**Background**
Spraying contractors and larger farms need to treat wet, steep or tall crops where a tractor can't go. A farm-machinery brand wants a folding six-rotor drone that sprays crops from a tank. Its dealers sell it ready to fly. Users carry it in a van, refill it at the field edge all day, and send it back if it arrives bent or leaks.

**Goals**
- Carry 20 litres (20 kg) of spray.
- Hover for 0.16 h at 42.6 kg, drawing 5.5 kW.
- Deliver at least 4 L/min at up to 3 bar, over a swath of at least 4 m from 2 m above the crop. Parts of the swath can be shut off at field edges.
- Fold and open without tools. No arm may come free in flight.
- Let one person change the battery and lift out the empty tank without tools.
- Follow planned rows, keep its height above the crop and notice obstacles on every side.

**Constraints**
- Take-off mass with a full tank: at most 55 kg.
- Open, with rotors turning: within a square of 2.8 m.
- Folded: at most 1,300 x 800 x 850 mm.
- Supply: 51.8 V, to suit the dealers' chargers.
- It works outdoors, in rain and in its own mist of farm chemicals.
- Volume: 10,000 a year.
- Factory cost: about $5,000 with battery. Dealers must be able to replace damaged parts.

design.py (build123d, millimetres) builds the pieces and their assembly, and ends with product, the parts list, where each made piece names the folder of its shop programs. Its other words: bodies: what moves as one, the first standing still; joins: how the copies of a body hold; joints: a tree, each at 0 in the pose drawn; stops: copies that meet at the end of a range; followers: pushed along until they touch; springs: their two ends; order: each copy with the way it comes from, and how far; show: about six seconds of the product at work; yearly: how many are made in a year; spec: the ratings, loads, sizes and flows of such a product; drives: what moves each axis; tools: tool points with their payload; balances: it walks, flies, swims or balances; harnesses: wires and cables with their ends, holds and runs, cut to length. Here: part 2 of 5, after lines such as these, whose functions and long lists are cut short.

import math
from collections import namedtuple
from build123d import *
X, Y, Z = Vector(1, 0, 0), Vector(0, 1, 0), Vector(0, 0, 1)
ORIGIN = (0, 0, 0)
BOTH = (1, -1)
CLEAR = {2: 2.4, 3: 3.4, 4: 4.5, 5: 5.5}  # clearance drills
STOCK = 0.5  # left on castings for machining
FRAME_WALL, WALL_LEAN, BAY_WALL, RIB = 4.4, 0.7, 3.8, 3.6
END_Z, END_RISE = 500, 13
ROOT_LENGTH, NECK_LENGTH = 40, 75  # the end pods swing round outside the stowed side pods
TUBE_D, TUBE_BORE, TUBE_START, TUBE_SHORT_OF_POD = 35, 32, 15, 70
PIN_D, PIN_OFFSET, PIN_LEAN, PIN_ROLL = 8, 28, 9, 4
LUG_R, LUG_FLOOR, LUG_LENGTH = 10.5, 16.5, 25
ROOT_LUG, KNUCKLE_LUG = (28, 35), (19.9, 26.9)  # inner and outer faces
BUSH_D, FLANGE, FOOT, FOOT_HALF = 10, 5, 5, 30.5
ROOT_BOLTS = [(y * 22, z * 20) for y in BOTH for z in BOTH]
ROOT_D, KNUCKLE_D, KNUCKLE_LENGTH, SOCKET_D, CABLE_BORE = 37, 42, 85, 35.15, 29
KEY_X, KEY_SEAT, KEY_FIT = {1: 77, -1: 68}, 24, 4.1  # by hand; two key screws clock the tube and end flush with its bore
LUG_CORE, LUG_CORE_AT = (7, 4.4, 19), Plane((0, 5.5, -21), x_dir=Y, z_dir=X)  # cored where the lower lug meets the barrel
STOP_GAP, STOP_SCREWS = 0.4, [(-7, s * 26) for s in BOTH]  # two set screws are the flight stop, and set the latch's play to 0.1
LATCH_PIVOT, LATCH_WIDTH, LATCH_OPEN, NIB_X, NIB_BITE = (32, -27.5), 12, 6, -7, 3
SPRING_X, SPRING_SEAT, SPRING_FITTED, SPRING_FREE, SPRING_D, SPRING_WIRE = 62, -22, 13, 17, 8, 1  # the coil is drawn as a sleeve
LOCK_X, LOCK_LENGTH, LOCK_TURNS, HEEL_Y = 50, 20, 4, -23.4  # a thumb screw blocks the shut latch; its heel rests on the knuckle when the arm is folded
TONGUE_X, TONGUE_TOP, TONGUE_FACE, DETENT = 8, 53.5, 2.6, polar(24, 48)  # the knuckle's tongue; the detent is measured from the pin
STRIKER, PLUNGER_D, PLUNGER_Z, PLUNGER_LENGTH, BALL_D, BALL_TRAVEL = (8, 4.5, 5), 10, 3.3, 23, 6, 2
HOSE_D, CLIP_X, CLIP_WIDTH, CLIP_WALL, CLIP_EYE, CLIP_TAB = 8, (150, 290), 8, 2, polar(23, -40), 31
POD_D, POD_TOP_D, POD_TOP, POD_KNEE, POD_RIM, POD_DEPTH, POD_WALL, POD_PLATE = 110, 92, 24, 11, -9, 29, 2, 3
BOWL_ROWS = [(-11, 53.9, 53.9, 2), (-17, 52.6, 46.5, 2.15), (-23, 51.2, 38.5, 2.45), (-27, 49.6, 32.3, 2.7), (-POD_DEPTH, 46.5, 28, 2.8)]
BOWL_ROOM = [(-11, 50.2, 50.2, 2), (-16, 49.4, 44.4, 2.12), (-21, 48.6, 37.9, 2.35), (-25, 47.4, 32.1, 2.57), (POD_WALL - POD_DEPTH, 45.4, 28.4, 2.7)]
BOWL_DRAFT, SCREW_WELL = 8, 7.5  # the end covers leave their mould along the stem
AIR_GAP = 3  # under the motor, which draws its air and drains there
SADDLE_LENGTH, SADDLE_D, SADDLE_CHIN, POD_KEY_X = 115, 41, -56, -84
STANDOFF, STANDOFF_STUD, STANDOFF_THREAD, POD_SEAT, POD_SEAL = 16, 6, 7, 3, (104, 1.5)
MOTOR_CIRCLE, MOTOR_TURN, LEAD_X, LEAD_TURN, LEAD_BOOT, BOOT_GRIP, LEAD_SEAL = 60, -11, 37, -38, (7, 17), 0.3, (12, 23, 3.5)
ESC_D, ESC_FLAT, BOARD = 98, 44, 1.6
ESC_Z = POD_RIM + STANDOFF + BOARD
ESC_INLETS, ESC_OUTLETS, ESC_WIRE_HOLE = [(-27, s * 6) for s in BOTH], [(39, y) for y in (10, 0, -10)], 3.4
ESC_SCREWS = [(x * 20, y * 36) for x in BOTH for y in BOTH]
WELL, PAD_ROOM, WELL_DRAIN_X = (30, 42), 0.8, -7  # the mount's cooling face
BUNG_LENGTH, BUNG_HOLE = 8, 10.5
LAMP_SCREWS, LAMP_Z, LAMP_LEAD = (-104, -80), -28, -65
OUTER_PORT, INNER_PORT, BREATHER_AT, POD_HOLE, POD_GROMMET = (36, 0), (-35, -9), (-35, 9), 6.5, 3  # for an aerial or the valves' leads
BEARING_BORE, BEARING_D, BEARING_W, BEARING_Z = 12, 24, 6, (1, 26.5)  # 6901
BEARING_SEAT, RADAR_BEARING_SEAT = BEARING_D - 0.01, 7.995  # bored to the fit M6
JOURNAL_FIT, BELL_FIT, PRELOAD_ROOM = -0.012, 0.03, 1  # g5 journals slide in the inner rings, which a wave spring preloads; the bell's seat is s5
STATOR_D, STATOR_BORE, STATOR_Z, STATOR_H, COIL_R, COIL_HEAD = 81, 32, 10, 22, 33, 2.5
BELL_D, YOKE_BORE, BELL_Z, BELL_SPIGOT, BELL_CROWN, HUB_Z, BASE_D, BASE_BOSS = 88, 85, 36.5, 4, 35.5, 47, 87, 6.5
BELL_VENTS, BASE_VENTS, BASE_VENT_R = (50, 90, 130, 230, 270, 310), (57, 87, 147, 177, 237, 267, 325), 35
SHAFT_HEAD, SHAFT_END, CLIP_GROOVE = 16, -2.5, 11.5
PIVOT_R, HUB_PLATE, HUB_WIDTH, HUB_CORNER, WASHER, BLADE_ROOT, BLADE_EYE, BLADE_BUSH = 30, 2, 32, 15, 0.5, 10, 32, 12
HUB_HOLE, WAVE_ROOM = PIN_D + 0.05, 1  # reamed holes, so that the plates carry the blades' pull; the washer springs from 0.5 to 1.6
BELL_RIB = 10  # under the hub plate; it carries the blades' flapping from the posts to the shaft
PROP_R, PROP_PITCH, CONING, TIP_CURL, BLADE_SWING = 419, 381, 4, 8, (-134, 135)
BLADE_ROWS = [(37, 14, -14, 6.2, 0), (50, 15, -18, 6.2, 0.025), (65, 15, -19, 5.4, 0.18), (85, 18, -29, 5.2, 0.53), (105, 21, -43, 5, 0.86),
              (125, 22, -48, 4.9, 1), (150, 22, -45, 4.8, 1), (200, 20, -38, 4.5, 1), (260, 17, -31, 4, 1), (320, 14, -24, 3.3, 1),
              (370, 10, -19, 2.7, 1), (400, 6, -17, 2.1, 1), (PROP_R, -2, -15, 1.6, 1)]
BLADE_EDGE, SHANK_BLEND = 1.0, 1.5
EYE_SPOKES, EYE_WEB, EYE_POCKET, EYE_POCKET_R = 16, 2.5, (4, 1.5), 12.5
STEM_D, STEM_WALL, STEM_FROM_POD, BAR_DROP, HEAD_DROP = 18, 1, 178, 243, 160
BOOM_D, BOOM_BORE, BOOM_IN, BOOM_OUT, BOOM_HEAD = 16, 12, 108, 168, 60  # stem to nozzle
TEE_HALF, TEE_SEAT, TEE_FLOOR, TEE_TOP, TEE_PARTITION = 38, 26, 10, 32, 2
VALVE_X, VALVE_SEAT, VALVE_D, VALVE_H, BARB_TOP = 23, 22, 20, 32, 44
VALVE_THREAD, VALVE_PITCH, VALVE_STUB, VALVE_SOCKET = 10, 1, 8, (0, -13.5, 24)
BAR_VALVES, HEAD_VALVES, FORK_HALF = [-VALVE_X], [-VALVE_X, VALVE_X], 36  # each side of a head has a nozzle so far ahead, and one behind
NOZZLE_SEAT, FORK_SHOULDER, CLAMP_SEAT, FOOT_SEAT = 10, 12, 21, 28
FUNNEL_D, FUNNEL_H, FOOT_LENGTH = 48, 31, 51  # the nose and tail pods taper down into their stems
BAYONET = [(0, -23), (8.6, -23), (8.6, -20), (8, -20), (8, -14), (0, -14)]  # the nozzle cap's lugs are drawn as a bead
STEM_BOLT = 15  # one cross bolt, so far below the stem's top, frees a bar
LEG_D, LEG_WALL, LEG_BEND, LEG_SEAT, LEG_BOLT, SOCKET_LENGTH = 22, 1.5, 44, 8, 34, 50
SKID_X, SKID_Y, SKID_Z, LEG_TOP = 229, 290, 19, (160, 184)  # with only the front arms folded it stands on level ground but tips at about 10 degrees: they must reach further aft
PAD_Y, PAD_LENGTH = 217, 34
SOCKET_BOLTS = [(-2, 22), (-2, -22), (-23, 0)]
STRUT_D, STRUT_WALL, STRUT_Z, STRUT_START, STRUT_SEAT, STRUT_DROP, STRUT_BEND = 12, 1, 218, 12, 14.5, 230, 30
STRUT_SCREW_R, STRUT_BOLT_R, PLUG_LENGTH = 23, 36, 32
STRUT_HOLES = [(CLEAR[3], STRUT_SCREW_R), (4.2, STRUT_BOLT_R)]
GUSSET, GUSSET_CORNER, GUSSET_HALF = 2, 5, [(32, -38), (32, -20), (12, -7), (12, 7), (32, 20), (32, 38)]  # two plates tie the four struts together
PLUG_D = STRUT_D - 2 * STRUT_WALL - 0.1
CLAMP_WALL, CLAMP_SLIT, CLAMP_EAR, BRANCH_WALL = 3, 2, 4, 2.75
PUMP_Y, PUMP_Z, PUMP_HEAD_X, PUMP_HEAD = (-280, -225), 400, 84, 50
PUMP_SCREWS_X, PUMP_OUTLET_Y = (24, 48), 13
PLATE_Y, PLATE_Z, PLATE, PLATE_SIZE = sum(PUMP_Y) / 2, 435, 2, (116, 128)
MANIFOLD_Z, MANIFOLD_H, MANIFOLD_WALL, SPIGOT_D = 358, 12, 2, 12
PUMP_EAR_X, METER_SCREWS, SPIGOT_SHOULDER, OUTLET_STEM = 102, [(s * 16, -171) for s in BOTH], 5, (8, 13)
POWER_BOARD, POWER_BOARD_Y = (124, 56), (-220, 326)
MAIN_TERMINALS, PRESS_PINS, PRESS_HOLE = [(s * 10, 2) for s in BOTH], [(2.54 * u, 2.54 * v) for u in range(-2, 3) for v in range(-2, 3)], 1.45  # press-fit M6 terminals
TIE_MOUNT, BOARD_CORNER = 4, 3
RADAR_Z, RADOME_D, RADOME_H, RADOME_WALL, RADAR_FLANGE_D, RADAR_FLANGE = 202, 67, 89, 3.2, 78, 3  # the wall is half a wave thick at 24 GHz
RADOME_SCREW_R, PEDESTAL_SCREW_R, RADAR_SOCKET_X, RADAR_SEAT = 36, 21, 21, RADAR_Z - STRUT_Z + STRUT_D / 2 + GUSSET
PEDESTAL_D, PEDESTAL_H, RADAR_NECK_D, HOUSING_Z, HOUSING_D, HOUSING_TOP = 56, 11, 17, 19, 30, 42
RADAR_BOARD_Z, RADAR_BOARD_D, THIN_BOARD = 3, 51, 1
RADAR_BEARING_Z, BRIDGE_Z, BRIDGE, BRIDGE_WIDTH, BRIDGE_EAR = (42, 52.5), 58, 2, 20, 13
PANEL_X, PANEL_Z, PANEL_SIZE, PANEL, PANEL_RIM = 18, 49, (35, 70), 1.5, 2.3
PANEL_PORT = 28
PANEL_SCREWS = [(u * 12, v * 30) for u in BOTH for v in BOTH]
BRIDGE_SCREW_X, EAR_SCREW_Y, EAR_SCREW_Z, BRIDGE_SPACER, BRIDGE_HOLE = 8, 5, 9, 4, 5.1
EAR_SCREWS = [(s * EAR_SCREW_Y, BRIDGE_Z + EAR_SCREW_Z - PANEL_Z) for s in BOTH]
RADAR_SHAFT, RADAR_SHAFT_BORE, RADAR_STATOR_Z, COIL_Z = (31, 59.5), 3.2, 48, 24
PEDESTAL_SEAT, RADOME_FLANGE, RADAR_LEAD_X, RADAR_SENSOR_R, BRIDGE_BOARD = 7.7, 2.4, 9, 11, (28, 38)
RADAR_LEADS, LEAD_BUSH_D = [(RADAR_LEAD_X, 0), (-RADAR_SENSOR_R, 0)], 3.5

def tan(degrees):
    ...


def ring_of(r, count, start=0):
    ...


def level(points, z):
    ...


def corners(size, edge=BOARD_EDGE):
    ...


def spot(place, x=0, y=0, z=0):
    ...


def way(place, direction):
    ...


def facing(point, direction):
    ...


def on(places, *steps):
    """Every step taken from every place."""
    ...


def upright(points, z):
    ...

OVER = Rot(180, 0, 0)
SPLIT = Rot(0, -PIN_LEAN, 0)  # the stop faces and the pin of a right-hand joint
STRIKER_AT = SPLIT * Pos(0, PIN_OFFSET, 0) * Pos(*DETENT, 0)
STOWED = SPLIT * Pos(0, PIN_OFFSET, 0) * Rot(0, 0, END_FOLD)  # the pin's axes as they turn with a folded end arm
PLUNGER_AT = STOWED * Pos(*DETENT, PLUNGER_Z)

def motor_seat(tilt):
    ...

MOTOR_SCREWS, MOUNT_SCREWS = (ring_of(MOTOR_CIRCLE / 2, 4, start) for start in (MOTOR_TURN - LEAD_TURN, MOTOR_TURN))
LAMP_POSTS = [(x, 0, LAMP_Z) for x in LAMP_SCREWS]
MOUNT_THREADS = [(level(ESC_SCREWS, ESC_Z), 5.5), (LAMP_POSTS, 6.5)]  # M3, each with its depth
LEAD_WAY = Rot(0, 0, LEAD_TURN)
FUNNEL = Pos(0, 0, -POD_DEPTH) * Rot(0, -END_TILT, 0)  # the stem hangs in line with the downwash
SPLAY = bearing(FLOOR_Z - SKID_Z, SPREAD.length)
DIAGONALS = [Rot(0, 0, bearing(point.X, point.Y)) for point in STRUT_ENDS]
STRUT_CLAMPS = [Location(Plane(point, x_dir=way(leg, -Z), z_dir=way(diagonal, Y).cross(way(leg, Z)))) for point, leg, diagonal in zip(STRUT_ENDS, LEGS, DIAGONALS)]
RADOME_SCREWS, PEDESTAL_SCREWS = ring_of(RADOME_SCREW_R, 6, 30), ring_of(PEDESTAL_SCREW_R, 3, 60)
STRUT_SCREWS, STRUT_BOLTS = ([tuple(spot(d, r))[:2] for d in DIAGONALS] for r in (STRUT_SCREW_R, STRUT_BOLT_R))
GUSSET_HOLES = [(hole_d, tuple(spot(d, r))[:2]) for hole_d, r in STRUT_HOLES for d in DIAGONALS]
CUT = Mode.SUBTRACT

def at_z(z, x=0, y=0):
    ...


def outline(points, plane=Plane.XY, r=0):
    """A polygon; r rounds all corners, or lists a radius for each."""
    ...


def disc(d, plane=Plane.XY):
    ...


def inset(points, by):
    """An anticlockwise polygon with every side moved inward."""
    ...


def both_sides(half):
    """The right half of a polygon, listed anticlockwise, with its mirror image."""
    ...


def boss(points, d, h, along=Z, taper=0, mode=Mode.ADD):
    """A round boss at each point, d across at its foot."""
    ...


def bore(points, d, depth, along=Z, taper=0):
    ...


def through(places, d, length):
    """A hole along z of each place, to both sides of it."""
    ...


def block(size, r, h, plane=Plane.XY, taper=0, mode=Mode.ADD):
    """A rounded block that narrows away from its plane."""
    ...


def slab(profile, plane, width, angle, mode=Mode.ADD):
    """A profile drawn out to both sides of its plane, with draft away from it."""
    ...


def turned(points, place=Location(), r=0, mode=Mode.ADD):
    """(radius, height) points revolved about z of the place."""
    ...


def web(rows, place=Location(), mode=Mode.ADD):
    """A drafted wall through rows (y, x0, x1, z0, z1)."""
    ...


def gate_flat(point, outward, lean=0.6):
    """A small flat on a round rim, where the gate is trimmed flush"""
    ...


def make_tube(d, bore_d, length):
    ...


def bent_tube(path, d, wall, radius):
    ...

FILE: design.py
def make_socket(d, length, seat, lean, bolts, cross_bolt=0, moulded=False):
    """A tube's socket that hangs along -z from a flange which leans against it."""
    flange = Rot(0, lean, 0)
    with BuildPart() as piece:
        boss([(0, 0, 10)], d + 8, length + 10, -Z, 0.7)
        with BuildPart():
            boss([(0, 0, 12)], d + 17, 30, -Z, 1)
            boss([spot(flange, x, y) + Z * 6 for x, y in bolts], 15, 16, -Z, 1)
            split(bisect_by=Plane(flange).offset(-CLAMP_EAR))
        split(bisect_by=Plane(flange), keep=Keep.BOTTOM)
        gate_flat(spot(flange, bolts[0][0], bolts[0][1] + 7.25), Y, -0.6)
        bore([(0, 0, -seat)], d + 0.06, length, -Z, -0.5)
        bore([(0, 0, -seat)], d - 2, 20, Z, -1)
        if not moulded:
            through(on([flange], *upright(bolts, 0)), CLEAR[4], 12)
            if cross_bolt:
                through([facing((0, 0, -cross_bolt), Y)], 4.2, 40)
    return piece.part


def clamp_screw_y(d):
    return d / 2 + CLAMP_WALL + 5


def make_clamp(d, width, branch_d, seat, length, moulded, cross_bolt=0):
    """A slit collar about x, with a socket for a thinner tube toward -z."""
    ear = CLAMP_SLIT / 2 + CLAMP_EAR
    with BuildPart() as piece:
        with BuildSketch(Plane.YZ, mode=Mode.PRIVATE) as collar:
            Circle(d / 2 + CLAMP_WALL)
            with Locations((clamp_screw_y(d) - 2, 0)):
                RectangleRounded(16, 2 * ear, 1.5)
        slab(collar.sketch, Plane.YZ, width, 0.55)
        boss([(0, 0, -d / 4)], branch_d + 2 * BRANCH_WALL, length - d / 4, -Z)
        with BuildSketch(Plane.YZ, mode=Mode.PRIVATE) as opening:
            Circle(d / 2)
            with Locations((d, 0)):
                Rectangle(2 * d, CLAMP_SLIT)
        slab(opening.sketch, Plane.YZ, width + 2, -0.55, CUT)
        bore([(0, 0, -seat)], branch_d + 0.06, length, -Z, -0.5)
        if not moulded:
            through([Pos(0, clamp_screw_y(d), 0)], CLEAR[4], 4 * ear)
            if cross_bolt:
                through([facing((0, 0, -cross_bolt), Y)], 4.2, 40)
    return piece.part


def make_leg_socket(moulded=False):
    return make_socket(LEG_D, SOCKET_LENGTH, LEG_SEAT, SPLAY, SOCKET_BOLTS, LEG_BOLT, moulded)


def make_stem_clamp(moulded=False):
    return make_clamp(TUBE_D, 26, STEM_D, CLAMP_SEAT, 44, moulded, CLAMP_SEAT + STEM_BOLT)


def make_strut_clamp(moulded=False):
    return make_clamp(LEG_D, 26, STRUT_D, STRUT_SEAT, 36, moulded)


def strut_path():
    """Level above the radar, then up a little to meet the leg squarely"""
    clamp = DIAGONALS[0].inverse() * STRUT_CLAMPS[0]
    return [Vector(STRUT_START, 0, STRUT_Z), spot(clamp, z=(STRUT_Z - spot(clamp).Z) / way(clamp, Z).Z), spot(clamp, z=-STRUT_SEAT)]


def make_strut():
    with BuildPart() as piece:
        bent_tube(strut_path(), STRUT_D, STRUT_WALL, STRUT_BEND)
        for d, r in STRUT_HOLES:
            through([Pos(r, 0, STRUT_Z)], d, 20)
    return piece.part


def make_strut_plug():
    """Closes the strut and carries the clamping force of its bolt and of the radar's screw"""
    with BuildPart() as piece:
        boss([ORIGIN], PLUG_D, PLUG_LENGTH, X)
        for d, r in STRUT_HOLES:
            through([Pos(r - STRUT_START, 0, 0)], d, STRUT_D)
    return piece.part


def make_strut_gusset():
    """Notched for the radar's plug."""
    with BuildPart() as piece:
        extrude(outline(both_sides(GUSSET_HALF), r=GUSSET_CORNER), GUSSET, dir=Z)
        for d, point in GUSSET_HOLES:
            bore([(*point, 0)], d, GUSSET)
    return piece.part


def make_stem(length):
    with BuildPart() as piece:
        add(make_tube(STEM_D, STEM_D - 2 * STEM_WALL, length))
        through([facing((0, 0, length - STEM_BOLT), Y)], 4.2, 2 * STEM_D)
    return piece.part


def make_skid_pad():
    half, bore_r = PAD_LENGTH / 2, LEG_D / 2 - 0.25
    with BuildPart() as piece:
        turned([(bore_r, -half), (SKID_Z - 1, -half), (SKID_Z, -4), (SKID_Z, 4), (SKID_Z - 1, half), (bore_r, half)], r=[0, 4, 0, 0, 4, 0])
    return piece.part


def tee_gallery(side, ports):
    """Half of a tee's bore. With two valves a wall parts the halves, so that each pump keeps its own line."""
    start = TEE_PARTITION / 2 * (len(ports) - 1)
    with BuildPart() as gallery:
        boss([(side * start, 0, 0)], 13, TEE_SEAT - start, X * side, -0.6)
    return gallery.part


def make_tee(ports, moulded=False):
    """The valve block: it joins two booms or forks to the stem, and takes a section valve at each x in ports."""
    seats = [(x, 0, VALVE_SEAT) for x in ports]
    with BuildPart() as piece:
        boss([(-TEE_HALF, 0, 0)], BOOM_D + 4.6, 2 * TEE_HALF, X)
        turned([(0, 2), (8, 2), (11.3, TEE_FLOOR - 2), (11.3, TEE_TOP), (0, TEE_TOP)])
        boss(seats, VALVE_THREAD + 6, VALVE_SEAT, -Z)
        bore([(0, 0, TEE_FLOOR)], STEM_D + 0.06, TEE_TOP, Z, -0.5)
        bore([(0, 0, TEE_FLOOR)], STEM_D - 2 * STEM_WALL, 1.4, -Z, 20)
        for s in BOTH:
            add(tee_gallery(s, ports), mode=CUT)
            bore([(s * TEE_SEAT, 0, 0)], BOOM_D + 0.06, TEE_HALF, X * s, -0.5)
        minor, floor = (VALVE_THREAD - VALVE_PITCH) / 2, VALVE_SEAT - VALVE_STUB - 3.5 * VALVE_PITCH
        for x in ports:
            turned([(0, 0), (2.1, 0), (2.2, floor - 1.3), (minor - 0.11, floor), (minor, VALVE_SEAT), (0, VALVE_SEAT)], Pos(x, 0, 0), mode=CUT)
        if not moulded:
            bore(seats, VALVE_THREAD, VALVE_STUB + 1.5 * VALVE_PITCH, -Z)
    return piece.part


def fork_branch():
    with BuildPart() as branch:
        boss([(TEE_SEAT, 0, 0)], BOOM_BORE - 1, BOOM_HEAD - TEE_SEAT, X, 0.6)
    return branch.part


def fork_gallery(side):
    with BuildPart() as gallery:
        boss([(BOOM_HEAD, side * (FORK_HALF - NOZZLE_SEAT), 0)], BOOM_BORE, FORK_HALF - NOZZLE_SEAT, Y * -side, 0.6)
    return gallery.part


def make_fork():
    """Leads one side of a head's valve block to its two nozzles."""
    reach = FORK_HALF - NOZZLE_SEAT
    with BuildPart() as piece:
        half = [(BOOM_D / 2 + 0.5, FORK_SHOULDER), (BOOM_D / 2, FORK_SHOULDER + 1), (BOOM_D / 2, reach - 0.6), (BOOM_D / 2 - 0.6, reach), (0, reach)]
        turned([(r, -z) for r, z in half[::-1]] + half, facing((BOOM_HEAD, 0, 0), Y))
        turned([(0, TEE_SEAT), (BOOM_D / 2 - 0.6, TEE_SEAT), (BOOM_D / 2, TEE_SEAT + 0.6), (BOOM_D / 2, BOOM_HEAD), (0, BOOM_HEAD)], facing(ORIGIN, X))
        add(fork_branch(), mode=CUT)
        for s in BOTH:
            add(fork_gallery(s), mode=CUT)
    return piece.part


# ---------------------------------------------------------------- folding joint

def lugs(toward, inner, outer, gap=0):
    """Two drafted lugs round the pin, on the side x * toward > gap of the stop face; a web ties their far ends to the barrel."""
    tip = PIN_OFFSET + LUG_R
    with BuildSketch(Plane(SPLIT), mode=Mode.PRIVATE) as plan:
        with BuildLine():
            Polyline((0, PIN_OFFSET - LUG_R), *([(gap, PIN_OFFSET - LUG_R)] if gap else []), (gap, 0), (toward * LUG_LENGTH, 0), (toward * (LUG_LENGTH - 0.2), 11), (toward * 10, tip - 4), (0, tip))
            ThreePointArc((0, tip), (-toward * LUG_R, PIN_OFFSET), (0, PIN_OFFSET - LUG_R))
        make_face()
    extrude(plan.sketch, outer + 2, both=True)
    lean = (tip + 1) * tan(0.6)
    with BuildSketch(Plane(SPLIT * Location(Plane.YZ)), mode=Mode.PRIVATE) as cheeks:
        Polygon((0, inner - lean), (tip + 1, inner), (tip + 1, outer), (0, outer + lean), align=None)
        mirror(about=Plane.XZ)
    extrude(cheeks.sketch, 40, dir=way(SPLIT, X), both=True, mode=Mode.INTERSECT)
    web([(y, toward * (LUG_LENGTH - 5.5 + lean), toward * (LUG_LENGTH - 0.5 - lean), 1 - outer, outer - 1) for y, lean in ((0, 0), (11, 0.2))], SPLIT)


def face_lugs(faces):
    """What the cutter takes beside each (height, side) face of the lugs."""
    with Locations(*(SPLIT * Pos(0, LUG_FLOOR + 15, s * (z + side * 1.5)) for z, side in faces for s in BOTH)):
        Box(44, 30, 3, mode=CUT)


def root_foot(length, rise):
    return Pos(-length, 0, 0) * Rot(0, -rise, 0)


def make_root(length=ROOT_LENGTH, rise=0, cast=False):
    """The fixed half of a right-hand joint; x runs out along the arm from the stop face."""
    foot = root_foot(length, rise)
    with BuildPart() as piece:
        lugs(-1, ROOT_LUG[0] - 0.3, ROOT_LUG[1] + 0.3)
        with BuildPart():
            boss([(10, 0, 0)], ROOT_D, length + 20, -X)
            rib = [(15, -32), (5, 37), (-length - 10, 28.5), (-length - 10, -26), (-19, -37.4)]
            slab(outline(rib, Plane.XZ), Plane.XZ, 5, 3)
            split(bisect_by=Plane(SPLIT * Location(Plane.YZ)).offset(-1), keep=Keep.BOTTOM)
            split(bisect_by=Plane(foot * Location(Plane.YZ)).offset(1))
        web([(y, -FLANGE + abs(y) * tan(1), 0, -z, z) for y, z in ((-24, 12), (-18, 18), (-12, 31), (0, 37), (LUG_FLOOR - 0.5, 36.2))], SPLIT)
        web([(y, 0, FOOT - (abs(y) - ROOT_BOLTS[0][0]) * tan(0.55), -z, z) for y, z in ((-FOOT_HALF, 23), (-22, 30), (0, 32), (22, 30), (FOOT_HALF, 23))], foot)
        web([(LATCH_PIVOT[1] - NIB_BITE, NIB_X + 0.1, -1.9, -8, 8), (-13, NIB_X - 0.1, -1.7, -10, 10)])  # nib for the latch
        if rise:
            web([(9, -42, -6.2, 3, 11.8), (44, -26.8, -8.8, 3.4, 11.4), (53.5, -22.3, -13.3, 3.5, 11.3)], SPLIT)  # carries the stow plunger
            with BuildPart():
                web([(9, -18.4, -12.6, -2.8, 4), (42, -18, -13, -2.4, 4)], SPLIT)  # stop for the folded arm
                split(bisect_by=Plane(STOWED * Location(Plane.YZ)).offset(TONGUE_X + 0.3), keep=Keep.BOTTOM)
        bore([(10, 0, 0)], CABLE_BORE - 1, length + 20, -X, -0.6)
        if not cast:
            face_lugs([(ROOT_LUG[0], -1), (ROOT_LUG[1], 1)])
            through([SPLIT * Pos(0, PIN_OFFSET, 0)], PIN_D, 80)
            through(on([foot], *(facing((0, y, z), X) for y, z in ROOT_BOLTS)), CLEAR[5], 2 * FOOT + 2)
            if rise:
                through([PLUNGER_AT], PLUNGER_D, 20)
    return piece.part


def make_neck(cast=False):
    return make_root(NECK_LENGTH, END_RISE - WALL_LEAN, cast)


def make_knuckle(hand=1, cast=False):
    """The moving half of a joint, drawn right-handed; the tube is bonded and keyed in it."""
    pivot_x, pivot_y = LATCH_PIVOT
    ear = LATCH_WIDTH / 2 + 0.2
    with BuildPart() as piece:
        lugs(1, KNUCKLE_LUG[0], KNUCKLE_LUG[1] + 0.3, STOP_GAP)
        with BuildPart():
            turned([(0, -10), (19.5, -10), (19.5, 8), (KNUCKLE_D / 2, 13), (KNUCKLE_D / 2, KNUCKLE_LENGTH), (0, KNUCKLE_LENGTH)], facing(ORIGIN, X))
            slab(outline([(-10, -27), (62, -21.5), (62, 21.5), (-10, 33)], Plane.XZ), Plane.XZ, 4, 3)
            split(bisect_by=Plane(SPLIT * Location(Plane.YZ)).offset(1))
        web([(y, STOP_GAP, FLANGE + STOP_GAP + 0.1 - abs(y) * tan(1), -z, z) for y, z in ((-23, 9), (-18, 15), (-12, 31), (0, 31.5), (LUG_FLOOR - 0.5, 28))], SPLIT)
        loft([outline([(x0, -z), (x1, -z), (x1, z), (x0 + 2.5, z), (x0, z - 1.5)], Plane(SPLIT * Location(Plane.XZ.offset(-y))))
              for y, x0, x1, z in ((17, TONGUE_X, 25, 3), (TONGUE_TOP, TONGUE_X + 0.5, 23.5, 2.5))], ruled=True)  # its ramp lifts the neck's plunger, its edge meets the stop
        for s in BOTH:
            boss([(KEY_X[hand], 0, s * 18)], 11, KEY_SEAT - 18, Z * s)
            web([(y, pivot_x - half, pivot_x + half, s * (ear + lean), s * (ear + 4.4 - lean)) for y, half, lean in ((pivot_y - 5.5, 3, 0.25), (pivot_y - 2, 6, 0.2), (-16, 9, 0))])
        boss([(x, SPRING_SEAT, 0) for x in (SPRING_X, LOCK_X)], SPRING_D + 2, 3, Y, -3)
        boss([(SPRING_X, SPRING_SEAT, 0)], 5.6, 3, -Y, 5)
        bore([(-10, 0, 0)], TUBE_BORE, TUBE_START + 11, X, -0.6)
        block(LUG_CORE[:2], 2, LUG_CORE[2], LUG_CORE_AT, 1, CUT)
        if cast:
            bore([(TUBE_START + STOCK, 0, 0)], TUBE_D - 2, KNUCKLE_LENGTH, X, -0.6)
        else:
            bore([(TUBE_START, 0, 0)], SOCKET_D, KNUCKLE_LENGTH, X)
            face_lugs([(KNUCKLE_LUG[1], 1)])
            through([SPLIT * Pos(0, PIN_OFFSET, 0)], BUSH_D, 80)
            through([Pos(pivot_x, pivot_y, 0)], 4, 30)
            bore([spot(SPLIT, 0, y, z) for y, z in STOP_SCREWS], 5, FLANGE + 2, way(SPLIT, X))
            through([Pos(KEY_X[hand], 0, 0)], 4, 60)
            through([STRIKER_AT], STRIKER[0], 10)
    return piece.part


def make_latch(cast=False):
    """Drawn in the joint's axes. The hook bears in line with its pivot, so the load can't turn it open."""
    pivot_x, y = LATCH_PIVOT
    seat, bar = SPRING_SEAT - SPRING_FITTED, y - NIB_BITE
    with BuildPart() as piece:
        with BuildSketch(mode=Mode.PRIVATE) as profile:
            Polygon((NIB_X - 12, bar - 2), (NIB_X - 6, bar - 7), (20, bar - 7), (pivot_x, bar - 4.5), (LOCK_X - 6, seat - 4.5), (84, seat - 4.5), (84, y + 1.1), (80, y + 1.1), (78, seat),
                    (LOCK_X + 6.5, seat), (LOCK_X + 4.5, seat + 2.5), (LOCK_X - 5, seat + 2.5), (pivot_x + 2, y + 2), (pivot_x - 12, bar),
                    (10, bar), (7, HEEL_Y), (2.5, HEEL_Y), (2, bar), (NIB_X - 0.3, bar), (NIB_X - 0.05, y), (NIB_X - 3, y), align=None)
            with Locations(LATCH_PIVOT):
                Circle(5.8)
        slab(profile.sketch, Plane.XY, LATCH_WIDTH, 1.5)
        boss([(SPRING_X, seat - 1, 0)], 5.6, 3.5, Y)
        if cast:
            for s in BOTH:
                bore([(pivot_x, y, 0)], 3, LATCH_WIDTH, Z * s, -2)
        else:
            through([Pos(pivot_x, y, 0)], 4.1, 20)
            through([facing((LOCK_X, seat, 0), Y)], 4, 12)
    return piece.part


def make_arm_tube(length, roll):
    """Roll-wrapped carbon tube, bought cut and drilled for a knuckle of either hand; x runs from the stop face."""
    with BuildPart() as piece:
        boss([(TUBE_START, 0, 0)], TUBE_D, length - TUBE_SHORT_OF_POD - TUBE_START, X)
        bore([ORIGIN], TUBE_BORE, length, X)
        through([*(Pos(x, 0, 0) * Rot(-hand * roll, 0, 0) for hand, x in KEY_X.items()), facing((length + POD_KEY_X, 0, 0), Y)], KEY_FIT, 40)
    return piece.part


def make_hose_clip():
    """A rubber band round the arm, with an eye for the hose and a tab to pull it on by."""
    with BuildPart() as piece:
        with BuildSketch():
            Circle(TUBE_D / 2 + CLIP_WALL)
            with Locations(CLIP_EYE):
                Circle(HOSE_D / 2 + CLIP_WALL)
            SlotOverall(CLIP_TAB, 2 * CLIP_WALL, -90, align=(Align.MIN, Align.CENTER))
            Circle(TUBE_D / 2 - 0.25, mode=CUT)
            with Locations(CLIP_EYE):
                Circle(HOSE_D / 2, mode=CUT)
        extrude(amount=CLIP_WIDTH / 2, both=True)
    return piece.part


def make_bung():
    """Closes the tube's outer end and grips the wires"""
    with BuildPart() as piece:
        turned([(0, 0), (15.3, 0), (TUBE_BORE / 2 + 0.4, 1.5), (TUBE_BORE / 2 + 0.4, BUNG_LENGTH), (0, BUNG_LENGTH)])
        bore([ORIGIN], BUNG_HOLE, BUNG_LENGTH)
    return piece.part


# ---------------------------------------------------------------- pod, motor and propeller

def mount_cup(tilt, wall, plate):
    """The pod's skin from its rim over the shoulder to its roof, moved in by wall and down by plate."""
    rows = [(POD_D - 0.3 - 2.7 * wall, at_z(POD_RIM)), (POD_D - 3.1 * wall, Plane.XY), (POD_D - 0.6 - 3.1 * wall, at_z(POD_KNEE - 0.8 * wall)),
            (POD_TOP_D - 1.5 * wall, Plane(motor_seat(tilt)).offset(-AIR_GAP - plate))]
    with BuildPart() as cup:
        loft([disc(*row) for row in rows], ruled=True)
    return cup.part


def mount_well(wall):
    """The pocket in the roof whose floor cools the controller, and the slot that drains it; moved in by wall."""
    floor = ESC_Z + PAD_ROOM + 1.35 * wall
    with BuildPart() as well:
        block([side - 2 * wall for side in WELL], 6 - wall, 40, at_z(floor), -2)
        block((8 - 2 * wall, 60), 0, 40, at_z(floor, WELL_DRAIN_X, 30), -2)
    return well.part


def clear_of_cover(wall):
    """Cuts away what hangs below the rim past the saddle's chin, and a wall more."""
    x, z = SADDLE_CHIN - wall, POD_RIM + wall
    extrude(outline([(x, z), (x - 0.6, z - 20), (0, z - 20), (0, z + wall / 2)], Plane.XZ), SADDLE_D, both=True, mode=CUT)


def mount_cable_way():
    with BuildPart() as passage:
        turned([(0, 0), (TUBE_BORE / 2 - 0.25, 0), (TUBE_BORE / 2 - 1.7, 27), (0, 27)], Location(Plane((-TUBE_SHORT_OF_POD - 1, 0, 0), x_dir=-Z, z_dir=X)))
        clear_of_cover(POD_WALL)
    return passage.part


def make_motor_mount(tilt, cast=False):
    """The pod: a closed cup for the controller, with the motor on four pads above it and the tube bonded and keyed in its socket."""
    seat, mouth, tube_end = motor_seat(tilt), (-SADDLE_LENGTH, 0, 0), (-TUBE_SHORT_OF_POD, 0, 0)
    with BuildPart() as room:
        add(mount_cup(tilt, POD_WALL, POD_PLATE))
        add(mount_well(0), mode=CUT)
        bore(level(ESC_SCREWS, ESC_Z), 6, 40, taper=-1)
    with BuildPart() as piece:
        turned([(0, 0), (SADDLE_D / 2, 0), (22.5, 2), (22.5, 16), (SADDLE_D / 2, 18), (SADDLE_D / 2, 56), (18, 71), (0, 71)], facing(mouth, X))
        clear_of_cover(0)
        add(mount_cup(tilt, 0, 0))
        with BuildPart():
            boss([spot(seat, x, y, -AIR_GAP - 1.5) for x, y in MOUNT_SCREWS], 9.5, 8, taper=3)
            split(bisect_by=Plane(seat), keep=Keep.BOTTOM)
        for s in BOTH:
            boss([(POD_KEY_X, s * 18, 0)], 11, KEY_SEAT - 18, Y * s)
        block((4, 20), 0, 2.8, at_z(0, POD_D / 2 - 2), 1)  # gate pad
        boss(LAMP_POSTS, 7, 9, taper=-3)
        boss([(LAMP_LEAD, 0, LAMP_Z)], 15, 10, taper=-3)
        add(room.part, mode=CUT)
        add(mount_well(POD_WALL), mode=CUT)
        add(mount_cable_way(), mode=CUT)
        block([side + 1 for side in LEAD_BOOT], 3.5, 40, Plane((*tuple(spot(seat * LEAD_WAY, LEAD_X, 0, -AIR_GAP))[:2], 1), x_dir=way(LEAD_WAY, X), z_dir=Z), mode=CUT)
        bore([(LAMP_LEAD, 0, LAMP_Z)], 7.6, 16, taper=1)
        bore([(LAMP_LEAD, 0, LAMP_Z)], 10.9, 1.15, taper=3)  # seat of the lamp's O-ring
        if cast:
            bore([Vector(tube_end) - X * STOCK], TUBE_D - 2, SADDLE_LENGTH, -X, -0.6)
        else:
            bore([tube_end], SOCKET_D, SADDLE_LENGTH, -X)
            through([facing((POD_KEY_X, 0, 0), Y)], 4, 60)
            for points, depth in MOUNT_THREADS:
                bore(points, 2.5, depth + 2)
                bore(points, 3, depth)
            through(on([seat], *upright(MOUNT_SCREWS, 0)), CLEAR[4], 2 * (AIR_GAP + POD_PLATE) + 1)
    return piece.part


def oval(z, a, b, fullness):
    """A rounded outline, 2 a long and 2 b wide."""
    swell = lambda u: math.copysign(abs(u) ** (2 / fullness), u)
    with BuildSketch(at_z(z), mode=Mode.PRIVATE) as sketch:
        with BuildLine():
            Spline(*((a * swell(x), b * swell(y)) for x, y in ring_of(1, 16, 11.25)), periodic=True)
        make_face()
    return sketch.sketch


def pod_room():
    """The hollow of a pod's cover, round the wells of its four screws."""
    z, r = BOWL_ROOM[0][:2]
    with BuildPart() as room:
        loft([oval(*row) for row in BOWL_ROOM])
        boss([(0, 0, z)], 2 * r + 0.2, 5, taper=-BOWL_DRAFT)
        bore(level(ESC_SCREWS, POD_RIM), SCREW_WELL + 3.2, POD_DEPTH, -Z, -BOWL_DRAFT)
    return room.part

def funnel_room():
    r = STEM_D / 2 + BRANCH_WALL
    flare = (FUNNEL_D / 2 - r) / FUNNEL_H
    with BuildPart() as room:
        turned([(0, 6), (0, POD_WALL - FOOT_SEAT), *((FUNNEL_D / 2 + z * flare - 1.2 * POD_WALL, z) for z in (POD_WALL - FOOT_SEAT, 6))], FUNNEL, [0, 0, 1.5, 0])
    return room.part


def pod_ports(funnel):
    return [OUTER_PORT, BREATHER_AT] + [INNER_PORT] * (not funnel)


def make_pod_cover(funnel=False, drilled=True):
    """The bowl that shuts the pod, on an O-ring that it squeezes by 25%. At nose and tail a funnel runs on into the socket of the spray stem."""
    r, rim, band = POD_SEAL[0] / 2, POD_D / 2, BOWL_ROWS[0][0] - 0.5
    groove, socket = POD_RIM - 0.75 * POD_SEAL[1], STEM_D / 2 + BRANCH_WALL
    with BuildPart() as piece:
        loft([oval(*row) for row in BOWL_ROWS])
        turned([(0, band), (rim - 0.4, band), (rim, POD_RIM), (r + 2.15, POD_RIM), (r + 1.98, groove), (r + 0.1, groove), (r - 0.3, POD_RIM + 1.5), (0, POD_RIM + 1.5)])
        if funnel:
            turned([(0, 3.5), (0, -FOOT_LENGTH), (socket - 0.15, -FOOT_LENGTH), (socket + 0.1, -FUNNEL_H), (FUNNEL_D / 2 + 1.4, 3.5)], FUNNEL, [0, 0, 0, 25, 0])
            add(funnel_room(), mode=CUT)
            bore([spot(FUNNEL, z=-FOOT_SEAT)], STEM_D + 0.06, FOOT_LENGTH, way(FUNNEL, -Z), -0.5)
        add(pod_room(), mode=CUT)
        bore(level(ESC_SCREWS, POD_RIM - POD_SEAT), SCREW_WELL, POD_DEPTH + POD_RIM, -Z, -BOWL_DRAFT)
        if drilled:
            bore(level(ESC_SCREWS, POD_RIM), CLEAR[3], POD_SEAT, -Z)
            bore(level(pod_ports(funnel), -POD_DEPTH), POD_HOLE, POD_WALL)
        if drilled and funnel:
            through([FUNNEL * facing((0, 0, -FOOT_SEAT - STEM_BOLT), Y)], 4.2, 40)
    return piece.part


def make_lead_seal():
    """Hugs the boot of the motor's leads. It is drawn free: the motor squeezes it by 14%"""
    with BuildPart() as piece:
        block(LEAD_SEAL[:2], 5, LEAD_SEAL[2])
        block([side - BOOT_GRIP for side in LEAD_BOOT], 3 - BOOT_GRIP / 2, LEAD_SEAL[2], mode=CUT)
    return piece.part


def make_motor_base(cast=False):
    top, low, high = BEARING_Z[1] + BEARING_W, BEARING_Z[0] + BEARING_W, BEARING_Z[1]
    seat, spigot, rim = BEARING_SEAT / 2, STATOR_BORE / 2 - 0.02, BASE_D / 2
    with BuildPart() as piece:
        turned([(10.7, 0), (rim, 0), (rim - 0.2, 5), (rim - 1.6, 5), (rim - 1.8, 2), (17.5, 2), (spigot + 0.5, top), (10.1, top)])
        gate_flat((0.25 - rim, 0, 0), -X)
        boss(level(MOTOR_SCREWS, 1), 10, BASE_BOSS - 1, taper=3)
        bore(level([polar(BASE_VENT_R, turn) for turn in BASE_VENTS], 0), 10, 3)
        block([side + 1 for side in LEAD_BOOT], 3.5, 3, at_z(0, LEAD_X), mode=CUT)
        if cast:
            bore(level(MOTOR_SCREWS, 0), 3.1, BASE_BOSS, taper=2)
        else:
            turned([(0, 0), (seat + 0.4, 0), (seat, 0.4), (seat, low), (11, low), (11, high), (seat, high), (seat, top - 0.4), (seat + 0.4, top), (0, top)], mode=CUT)
            turned([(spigot, STATOR_Z), (20, STATOR_Z), (20, top), (spigot - 0.5, top), (spigot, top - 0.5)], mode=CUT)
            bore(level(MOTOR_SCREWS, 0), 4, BASE_BOSS)
    return piece.part


def bell_vents():
    with BuildPart() as vents:
        for turn in BELL_VENTS:
            window = [polar(15, turn - 12), polar(BELL_CROWN - 2, turn - 14), polar(BELL_CROWN - 2, turn + 14), polar(15, turn + 12)]
            loft([outline(inset(window, -by), at_z(BELL_Z + z), 2.5 + by) for z, by in ((2, 0), (5, 0.1))], ruled=True)
    return vents.part


def make_bell(cast=False):
    """The vented lid of the rotor, with the two posts that carry the propeller. It is balanced with ring and shaft; the putty is left out"""
    low, spigot, foot, left = BEARING_Z[1] + BEARING_W + PRELOAD_ROOM, YOKE_BORE / 2 - 0.02, BELL_Z - BELL_SPIGOT, STOCK * cast
    with BuildPart() as piece:
        turned([(5.2, low), (7.4, low), (10.5, BELL_Z + 2), (BELL_CROWN - 1, BELL_Z + 2), (spigot - 2.4, BELL_Z), (spigot - 2.2, foot), (spigot + 0.6 * left, foot), (spigot + left, BELL_Z - left),
                (BELL_D / 2, BELL_Z - left), (BELL_D / 2, BELL_Z + 0.3), (BELL_D / 2 - 0.1, BELL_Z + 3), (BELL_CROWN, BELL_Z + 4.5), (11.2, BELL_Z + 4.5), (11, HUB_Z), (5.6, HUB_Z)])
        boss([(s * PIVOT_R, 0, BELL_Z + 3) for s in BOTH], 15, HUB_Z - BELL_Z - 3, taper=3)
        boss([(s * PIVOT_R, 0, BELL_Z + 3) for s in BOTH], 14, 2.8, -Z, 3)
        gate_flat((BELL_D / 2 - 0.35, 0, BELL_Z), X)
        block((2 * PIVOT_R, BELL_RIB), 0, 4, at_z(BELL_Z + 4), 3)
        add(bell_vents(), mode=CUT)
        if cast:
            bore([(0, 0, HUB_Z)], 11.2, HUB_Z - low, -Z, 1.6)
            bore([(s * PIVOT_R, 0, HUB_Z) for s in BOTH], 4.6, 12, -Z, 2)
        else:
            bore([(0, 0, low)], BEARING_BORE, 20)
            bore([(0, 0, HUB_Z)], BEARING_BORE + 1, 0.5, -Z, 45)
            bore([(s * PIVOT_R, 0, low) for s in BOTH], 6, 20)
    return piece.part


def shaft_profile():
    """Bearing journals, a tight seat for the bell, and a head that pilots the hub plate."""
    r, seat, journal, top = (BEARING_BORE + JOURNAL_FIT) / 2, (BEARING_BORE + BELL_FIT) / 2, BEARING_Z[1] + BEARING_W, HUB_Z + 2
    return [(r - 0.5, SHAFT_END), (r, SHAFT_END + 0.5), (r, journal + 0.2), (seat, journal + 0.9), (seat, HUB_Z), (SHAFT_HEAD / 2, HUB_Z), (SHAFT_HEAD / 2, top)]


def make_motor_shaft():
    profile = shaft_profile()
    with BuildPart() as piece:
        turned([(0, SHAFT_END), *profile, (0, profile[-1][1])])
        turned([(CLIP_GROOVE / 2, BEARING_Z[0] - 1.1), (7, BEARING_Z[0] - 1.1), (7, BEARING_Z[0]), (CLIP_GROOVE / 2, BEARING_Z[0])], mode=CUT)  # DIN 471 groove for a 12 mm shaft
    return piece.part


def make_hub_plate():
    with BuildPart() as piece:
        with BuildSketch():
            RectangleRounded(2 * PIVOT_R + HUB_WIDTH, HUB_WIDTH, HUB_CORNER)
            Circle(SHAFT_HEAD / 2 + 0.1, mode=CUT)
            with Locations((PIVOT_R, 0), (-PIVOT_R, 0)):
                Circle(HUB_HOLE / 2, mode=CUT)
        extrude(amount=HUB_PLATE)
    return piece.part


def blade_line(row, side):
    """Points across a station from the leading edge: its upper skin (side 1), lower skin (-1) or camber line (0)."""
    r, lead, trail, thick, share = row
    slope = share * PROP_PITCH / (2 * math.pi * r)
    span = max(r - BLADE_ROWS[1][0], 0)
    lift = span * tan(CONING) + TIP_CURL * (span / (PROP_R - BLADE_ROWS[1][0])) ** 2
    filled = max(1 - 2 * share, 0)  # the aerofoil fills out to a flat oval in the shank
    points = []
    for u, foil, flat in ((0, 0, 0), (0.08, 0.6, 0.65), (0.3, 1, 1), (0.55, 0.88, 1), (0.8, 0.48, 0.9), (1, 0, 0)):
        full = foil + (flat - foil) * filled
        y = lead + (trail - lead) * u
        camber = 0.16 * share * (lead - trail) * u * (1 - u)
        points.append((y, lift + slope * y + camber + side * (BLADE_EDGE + (thick - BLADE_EDGE) * full) / 2))
    return points


def eye_cores():
    """Pockets in a face of the eye; the spokes between them carry the shank's bending to the bush"""
    with BuildPart() as cores:
        with BuildSketch(at_z(EYE_WEB / 2)):
            with PolarLocations(EYE_POCKET_R, EYE_SPOKES):
                SlotOverall(*EYE_POCKET)
        extrude(amount=BLADE_ROOT / 2, taper=-1)
        fillet(cores.edges().group_by(Axis.Z)[0], 0.6)
    return cores.part


def make_blade():
    """For an anticlockwise rotor; the pivot is the origin."""
    with BuildPart() as piece:
        for row in BLADE_ROWS:
            upper, lower = blade_line(row, 1), blade_line(row, -1)
            with BuildSketch(Plane.YZ.offset(row[0] - PIVOT_R)):
                with BuildLine():
                    Spline(*upper)
                    Line(upper[-1], lower[-1])
                    Spline(*lower[::-1])
                    Line(lower[0], upper[0])
                make_face()
        loft()
        r, face = BLADE_EYE / 2, BLADE_ROOT / 2
        turned([(BLADE_BUSH / 2, -face), (r - 0.2, -face), (r, 0), (r - 0.2, face), (BLADE_BUSH / 2, face)], Rot(0, 0, 90))
        fillet(piece.edges(Select.NEW).sort_by(SortBy.LENGTH)[-2:], SHANK_BLEND)
        gate_flat((0.22 - r, 0, 0), -X, 0)
        with Locations(Location(), OVER):
            add(eye_cores(), mode=CUT)
    return piece.part


# ---------------------------------------------------------------- radar; z points down from its flange

def make_radar_base(cast=False):
    with BuildPart() as piece:
        turned([(0, -RADAR_FLANGE), (RADAR_FLANGE_D / 2 - 0.2, -RADAR_FLANGE), (RADAR_FLANGE_D / 2, 0), (32.4, 0), (32.3, -1.15), (30.3, -1.15), (30.2, 0), (0, 0)])
        gate_flat((RADAR_FLANGE_D / 2 - 0.25, 0, 0), X, -0.6)
        boss(level(STRUT_SCREWS, RADAR_SEAT), 7, -RADAR_SEAT - 1, taper=-3)
        boss(level(PEDESTAL_SCREWS, 0), 5.4, RADAR_BOARD_Z, taper=3)
        bore([(RADAR_SOCKET_X, 0, -RADAR_FLANGE)], 8.1, RADAR_FLANGE)
        if not cast:
            bore(level(STRUT_SCREWS, RADAR_SEAT), 2.5, 6.2)
            bore(level(STRUT_SCREWS, RADAR_SEAT), 3, 5)
            bore(level(PEDESTAL_SCREWS, RADAR_BOARD_Z), 1.6, 4.8, -Z)
            bore(level(PEDESTAL_SCREWS, RADAR_BOARD_Z), 2, 4, -Z)
            bore(level(RADOME_SCREWS, -RADAR_FLANGE), 2, RADAR_FLANGE)
    return piece.part


def make_radar_pedestal(cast=False):
    """Covers the base board and holds it down; its neck carries the coil housing."""
    r, neck, board_top = PEDESTAL_D / 2, RADAR_NECK_D / 2, RADAR_BOARD_Z + THIN_BOARD
    with BuildPart() as piece:
        turned([(r - 1.5, 0.3), (r, 0.3), (r - 0.3, PEDESTAL_H), (neck + 1.3, PEDESTAL_H), (neck + 1.1, HOUSING_Z), (neck, HOUSING_Z), (neck, HOUSING_Z + 2),
                (neck - 1.3, HOUSING_Z + 2), (neck - 0.9, PEDESTAL_H - 1.5), (r - 1.8, PEDESTAL_H - 1.5)])
        gate_flat((r - 0.15, 0, 0), X)
        boss(level(PEDESTAL_SCREWS, board_top), 6, PEDESTAL_H - board_top - 0.5, taper=-8)
        bore(level(PEDESTAL_SCREWS, PEDESTAL_SEAT), 4.4, 4, taper=-3)
        if not cast:
            bore(level(PEDESTAL_SCREWS, board_top), CLEAR[2], 8)
    return piece.part


def make_radar_housing():
    r, neck, floor = HOUSING_D / 2, RADAR_NECK_D / 2 + 0.05, HOUSING_Z + 2
    with BuildPart() as piece:
        turned([(neck, HOUSING_Z), (r - 0.4, HOUSING_Z), (r, HOUSING_TOP), (r - 1.4, HOUSING_TOP), (r - 1.8, floor), (10.1, floor), (10, COIL_Z), (neck + 0.1, COIL_Z), (neck, floor)])
        block((22, 7), 0, 4, at_z(floor), -2, CUT)  # ways for the motor's leads under the fixed coil
    return piece.part


def radar_plate_profile():
    low, top = RADAR_BEARING_Z[0], RADAR_BEARING_Z[1] + 2.5
    spigot = HOUSING_D / 2 - 1.5
    return [(4, low - 1.5), (spigot, low - 1.5), (spigot, low), (HOUSING_D / 2, low), (HOUSING_D / 2 - 0.1, low + 1.5), (6.2, low + 1.5), (6, RADAR_STATOR_Z), (4.98, RADAR_STATOR_Z), (4.9, top), (4, top)]


def make_radar_motor_plate(cast=False):
    profile = radar_plate_profile()
    low, top = profile[0][1], profile[-1][1]
    with BuildPart() as piece:
        turned([(3.3, low), *profile[1:-1], (3, top)])
        gate_flat((0.15 - HOUSING_D / 2, 0, HOUSING_TOP), -X)
        bore(level(RADAR_LEADS, low), LEAD_BUSH_D + 0.1, 4)
        if not cast:
            bore([(0, 0, low)], 7, 20)
            bore([(0, 0, low)], RADAR_BEARING_SEAT, RADAR_BEARING_Z[0] + 2.5 - low)
            bore([(0, 0, RADAR_BEARING_Z[1])], RADAR_BEARING_SEAT, 3)
    return piece.part


def radar_shaft_profile():
    r = (5 + JOURNAL_FIT) / 2
    return [(2.2, RADAR_SHAFT[0]), (r, RADAR_SHAFT[0] + 0.3), (r, RADAR_SHAFT[1])]


def make_radar_shaft():
    with BuildPart() as piece:
        turned([(RADAR_SHAFT_BORE / 2, RADAR_SHAFT[0]), *radar_shaft_profile(), (RADAR_SHAFT_BORE / 2, RADAR_SHAFT[1])])
    return piece.part


def make_radar_bridge():
    inner = PANEL_X - BRIDGE
    with BuildPart() as piece:
        profile = both_sides([(PANEL_X, 0), (PANEL_X, BRIDGE_EAR), (inner, BRIDGE_EAR), (inner, BRIDGE)])
        extrude(outline(profile, Plane.XZ, [2 * BRIDGE, 0, 0, BRIDGE, BRIDGE, 0, 0, 2 * BRIDGE]), BRIDGE_WIDTH / 2, both=True)
        bore([ORIGIN], BRIDGE_HOLE, BRIDGE)
        bore([(s * BRIDGE_SCREW_X, 0, 0) for s in BOTH], CLEAR[2], BRIDGE)
        through([facing((0, s * EAR_SCREW_Y, EAR_SCREW_Z), X) for s in BOTH], 2, 40)
    return piece.part


def make_radar_panel(cast=False):
    """Carries a board on its outer face; slanted ribs on the inner one stir the air."""
    w, h = PANEL_SIZE
    with BuildPart() as piece:
        block(PANEL_SIZE, 3, PANEL + PANEL_RIM, taper=2)
        block((w - 3, h - 3), 1.5, PANEL_RIM, at_z(PANEL), -3, CUT)
        boss(level(PANEL_SCREWS, PANEL), 5.2, PANEL_RIM, taper=3)
        block((16, 8), 1, PANEL, at_z(0, 0, PANEL_PORT), mode=CUT)
        for v in range(-21, 22, 7):
            for s in BOTH:
                block((7, 1.5), 0, -2, Plane(Pos(s * 13.5, v, 0) * Rot(0, 0, 35)), 4)
        if not cast:
            bore(level(PANEL_SCREWS, -3), 2, 8)
            bore(level(EAR_SCREWS, 0), CLEAR[2], PANEL)
    return piece.part


def make_radome():
    r, w = RADOME_D / 2, RADOME_WALL
    with BuildPart() as piece:
        turned([(r - w, 0), (RADAR_FLANGE_D / 2, 0), (RADAR_FLANGE_D / 2 - 0.1, RADOME_FLANGE), (r, RADOME_FLANGE), (r - 0.9, RADOME_H), (0, RADOME_H), (0, RADOME_H - w), (r - 0.9 - w, RADOME_H - w)],
               r=[0, 0, 0, 0.5, 4, 0, 0, 0.8])
        bore(level(RADOME_SCREWS, 0), CLEAR[2], RADOME_FLANGE)
    return piece.part


# ---------------------------------------------------------------- bare boards
# Those outside the sealed radar are lacquered against spray once they are tested.

def make_board(size, holes, hole_d=3.2, thickness=BOARD):
    with BuildPart() as piece:
        with BuildSketch():
            RectangleRounded(*size, BOARD_CORNER)
            with Locations(*holes):
                Circle(hole_d / 2, mode=CUT)
        extrude(amount=thickness)
    return piece.part


def make_distribution_board():
    with BuildPart() as piece:
        add(make_board(POWER_BOARD, corners(POWER_BOARD)))
        bore([(x + u, y + v, 0) for x, y in MAIN_TERMINALS for u, v in PRESS_PINS], PRESS_HOLE, BOARD)
    return piece.part


def make_speed_controller():
    with BuildPart() as piece:
        with BuildSketch():
            Circle(ESC_D / 2)
            split(bisect_by=Plane.YZ.offset(-ESC_FLAT))
            with Locations(*ESC_SCREWS):
                Circle(1.6, mode=CUT)
            with Locations(*ESC_INLETS, *ESC_OUTLETS):
                Circle(ESC_WIRE_HOLE / 2, mode=CUT)
            with Locations(polar(ESC_D / 2, -LEAD_TURN)):  # way for the motor's leads
                SlotCenterToCenter(16, 12, -LEAD_TURN, mode=CUT)
        extrude(amount=BOARD)
    return piece.part


def make_radar_base_board():
    with BuildPart() as piece:
        with BuildSketch():
            Circle(RADAR_BOARD_D / 2)
            with Locations(*PEDESTAL_SCREWS):
                Circle(1.1, mode=CUT)
        extrude(amount=THIN_BOARD)
    return piece.part


# ---------------------------------------------------------------- standard parts

def hexagon(flats, z, h, mode=Mode.ADD):
    extrude(outline(ring_of(flats / math.sqrt(3), 6), at_z(z)), h, dir=Z, mode=mode)


def shank(d, length):
    tip = 0.12 * d
    return [(0, -length), (d / 2 - tip, -length), (d / 2, tip - length), (d / 2, 0)]


def make_cap_screw(d, length):
    head, key = {2: (3.8, 1.5), 3: (5.5, 2.5), 4: (7, 3), 5: (8.5, 4)}[d]
    with BuildPart() as piece:
        turned([*shank(d, length), (head / 2, 0), (head / 2, d), (0, d)])
        hexagon(key, 0.45 * d, d, CUT)
    return piece.part


def make_button_screw(d, length):
    with BuildPart() as piece:
        turned([*shank(d, length), (0.95 * d, 0), (0.95 * d, 0.1 * d), (0.85 * d, 0.24 * d), (0.4 * d, 0.55 * d), (0, 0.55 * d)])
        hexagon(0.63 * d, 0.2 * d, d, CUT)
    return piece.part


def make_set_screw(d, length):
    with BuildPart() as piece:
        turned([*shank(d, length), (0, 0)])
        hexagon(d / 2, -2.3, 3, CUT)
    return piece.part


def make_tapping_screw():
    with BuildPart() as piece:
        turned([(0, -9.5), (0.3, -9.5), (1.45, -7.2), (1.45, 0), (2.75, 0), (2.75, 1.4), (1.8, 2.4), (0, 2.4)])
        hexagon(2, 1.1, 2, CUT)
    return piece.part


def make_shoulder_screw(length):
    r = PIN_D / 2 - 0.015
    with BuildPart() as piece:
        turned([*((x, z - length) for x, z in shank(6, 11)), (r, -length), (r, 0), (6.5, 0), (6.5, 5.5), (0, 5.5)])
        hexagon(4, 2.2, 4, CUT)
    return piece.part


def make_lock_nut(d):
    flats, body, height = {4: (7, 3.2, 5), 6: (10, 5.2, 7)}[d]
    with BuildPart() as piece:
        hexagon(flats, 0, body)
        boss([(0, 0, body)], 0.94 * flats, height - body, taper=16)
        bore([ORIGIN], d, height)
    return piece.part


def make_panel_nut(d, flats, height):
    with BuildPart() as piece:
        hexagon(flats, 0, height)
        bore([ORIGIN], d, height)
    return piece.part


def make_standoff():
    """Its stud holds the controller; its other end takes a screw of the pod's cover."""
    with BuildPart() as piece:
        hexagon(5.5, 0, STANDOFF)
        turned([*shank(3, STANDOFF_STUD), (0, 0)])
        bore([(0, 0, STANDOFF)], 3, STANDOFF_THREAD, -Z)
    return piece.part


def make_round_part(profile, r=0):
    with BuildPart() as piece:
        turned(profile, r=r)
    return piece.part


def make_bearing_ring(seat_d, race_d, width):
    """The row of balls is drawn as a rib of the inner ring that runs in the outer ring's groove"""
    seat, race, half = seat_d / 2, race_d / 2, width / 5 + 0.01 * (seat_d > race_d)
    low, high = width / 2 - half, width / 2 + half
    return make_round_part([(seat, 0), (race, 0), (race, low), (race + width / 6, low), (race + width / 6, high), (race, high), (race, width), (seat, width)])


def make_circlip():
    with BuildPart() as piece:
        with BuildSketch():
            with Locations((-0.3, 0)):
                Circle(7.5)
            Circle(CLIP_GROOVE / 2, mode=CUT)
            with Locations((7, 0)):
                Rectangle(6, 1.5, mode=CUT)
        extrude(amount=1)
    return piece.part


def make_o_ring(inside, cord):
    with BuildPart() as piece:
        Torus((inside + cord) / 2, cord / 2)
    return piece.part


# ---------------------------------------------------------------- bought units

def make_stator():
    """36 wound teeth on a spoked hub."""
    with BuildPart() as piece:
        with BuildSketch(at_z(STATOR_Z)):
            Circle(STATOR_D / 2)
            Circle(STATOR_BORE / 2, mode=CUT)
            with PolarLocations(STATOR_D / 2, 36, 5):
                Rectangle(4, 2, mode=CUT)
            with PolarLocations(22, 6):
                Circle(3.5, mode=CUT)
        extrude(amount=STATOR_H)
        with BuildSketch(at_z(STATOR_Z - COIL_HEAD)):
            with PolarLocations(COIL_R, 36):
                Rectangle(10, 4.2)
        extrude(amount=STATOR_H + 2 * COIL_HEAD)
        block(LEAD_BOOT, 3, STATOR_Z + AIR_GAP - 1.5, at_z(-AIR_GAP, LEAD_X))  # boot of the three leads
    return piece.part


def make_magnet_ring():
    inner, yoke = STATOR_D / 2 + 0.5, YOKE_BORE / 2
    low, high = STATOR_Z, STATOR_Z + STATOR_H
    return make_round_part([(yoke, BASE_BOSS), (BELL_D / 2, BASE_BOSS), (BELL_D / 2, BELL_Z), (yoke, BELL_Z), (yoke, high), (inner, high), (inner, low), (yoke, low)])


def make_plunger():
    """z = 0 is the face that its ball looks out of; the spring inside is left out"""
    r, room = PLUNGER_D / 2, BALL_D / 2 + 0.05
    with BuildPart() as piece:
        turned([(2.85, 0), (r - 0.8, 0), (r, 0.8), (r, PLUNGER_LENGTH), (0, PLUNGER_LENGTH), (0, BALL_D), (room, BALL_D), (room, 0.5)])
        hexagon(5, PLUNGER_LENGTH - 4, 4, CUT)
    return piece.part


def make_plunger_ball():
    with BuildPart() as piece:
        with Locations((0, 0, BALL_D / 2 - BALL_TRAVEL)):
            Sphere(BALL_D / 2)
    return piece.part


def make_arm_lamp():
    with BuildPart() as piece:
        block((77, 26), 8, -15, at_z(LAMP_Z, -95.5), 14)
        bore([(x, 0, LAMP_Z) for x in LAMP_SCREWS], CLEAR[3], 15, -Z)
        bore([(x, 0, LAMP_Z - 2.5) for x in LAMP_SCREWS], 7, 15, -Z)
    return piece.part


def make_nozzle_body():
    with BuildPart() as piece:
        turned([(0, -14), (11.5, -14), (11.5, 11), (13.5, 11), (13.5, 17), (0, 17)], r=[0, 0, 0, 0, 4, 0])
        turned(BAYONET)
        boss([ORIGIN], BOOM_D + 4, NOZZLE_SEAT + 11, -X)
        extrude(outline(ring_of(12, 8), Plane.YZ.offset(-NOZZLE_SEAT - 4)), 8, dir=-X)  # compression nut
        boss([(0, 0, 2)], 9, 17, X)  # bleed screw
        bore([(-NOZZLE_SEAT, 0, 0)], BOOM_D - 0.06, 15, -X)
        bore([ORIGIN], 7, NOZZLE_SEAT, -X)
        bore([(0, 0, 5)], 8, 28, -Z)
    return piece.part


def make_nozzle_cap():
    with BuildPart() as piece:
        turned([(0, -32), (4, -32), (5, -27), (13, -27), (14.5, -14), (0, -14)], r=[0, 0, 0, 2, 0, 0])
        block((38, 5), 2, -10, at_z(-15))
        turned(BAYONET, mode=CUT)
        bore([(0, 0, -14)], 6, 13, -Z)
        bore([(0, 0, -14)], 1.2, 18, -Z)
        block((12, 1.2), 0, 1.5, at_z(-32), mode=CUT)
    return piece.part


def make_valve():
    """z = 0 is its sealing face. The liquid runs down through the coil; it is drawn open, without its plunger"""
    r = VALVE_D / 2
    x, y, z = VALVE_SOCKET
    with BuildPart() as piece:
        turned([*shank(VALVE_THREAD, VALVE_STUB), (8, 0), (8, 6), (r, 6), (r, VALVE_H - 2), (r - 2, VALVE_H), (3.1, VALVE_H), (3.1, BARB_TOP - 5), (3.5, BARB_TOP - 5), (2.7, BARB_TOP), (0, BARB_TOP)])
        hexagon(17, 1, 5)
        block((8, 10), 2, -11, at_z(z, x, y + 1))
        bore([(0, 0, BARB_TOP)], 3.2, BARB_TOP + VALVE_STUB, -Z)
    return piece.part


def inlet_port(point):
    """Takes a spigot of the manifold, and squeezes its O-ring by 20%."""
    turned([(0, 0), (7.5, 0), (7.2, 0.3), (7.2, 2.1), (SPIGOT_D / 2 + 0.15, 2.1), (SPIGOT_D / 2 + 0.15, 9), (0, 9)], Pos(point), mode=CUT)


def make_pump():
    half = PUMP_HEAD / 2
    with BuildPart() as piece:
        boss([(14, 0, 0)], 42, 50, X)
        block((PUMP_HEAD, PUMP_HEAD), 5, 44, Plane.YZ.offset(PUMP_HEAD_X - 22))
        block((38, 20), 3, PLATE_Z - PUMP_Z - 16, at_z(16, sum(PUMP_SCREWS_X) / 2))
        bore([(x, 0, PLATE_Z - PUMP_Z) for x in PUMP_SCREWS_X], 4, 9, -Z)
        inlet_port((PUMP_HEAD_X, 0, -half))
        bore([(PUMP_EAR_X, 0, -half)], 3, 7)
        bore([(PUMP_HEAD_X, 0, -half)], 7, half)
        bore([(PUMP_HEAD_X - 5, 0, 0)], 32, 10, X)
        bore([(PUMP_HEAD_X, s * PUMP_OUTLET_Y, half) for s in BOTH], 5, half, -Z)
        bore([(PUMP_HEAD_X, s * PUMP_OUTLET_Y, half) for s in BOTH], *OUTLET_STEM, -Z)
        turned(pump_rotor_profile(0.04), facing(ORIGIN, X), mode=CUT)
    return piece.part


def pump_rotor_profile(play):
    return [(0, 17 - play), (2.5 + play, 17 - play), (2.5 + play, 24 - 10 * play), (14 + 10 * play, 24 - 10 * play), (14 + 10 * play, 56 + 10 * play), (2.5 + play, 56 + 10 * play), (2.5 + play, 74 + play), (0, 74 + play)]


def make_pump_rotor():
    with BuildPart() as piece:
        turned(pump_rotor_profile(0), facing(ORIGIN, X))
    return piece.part
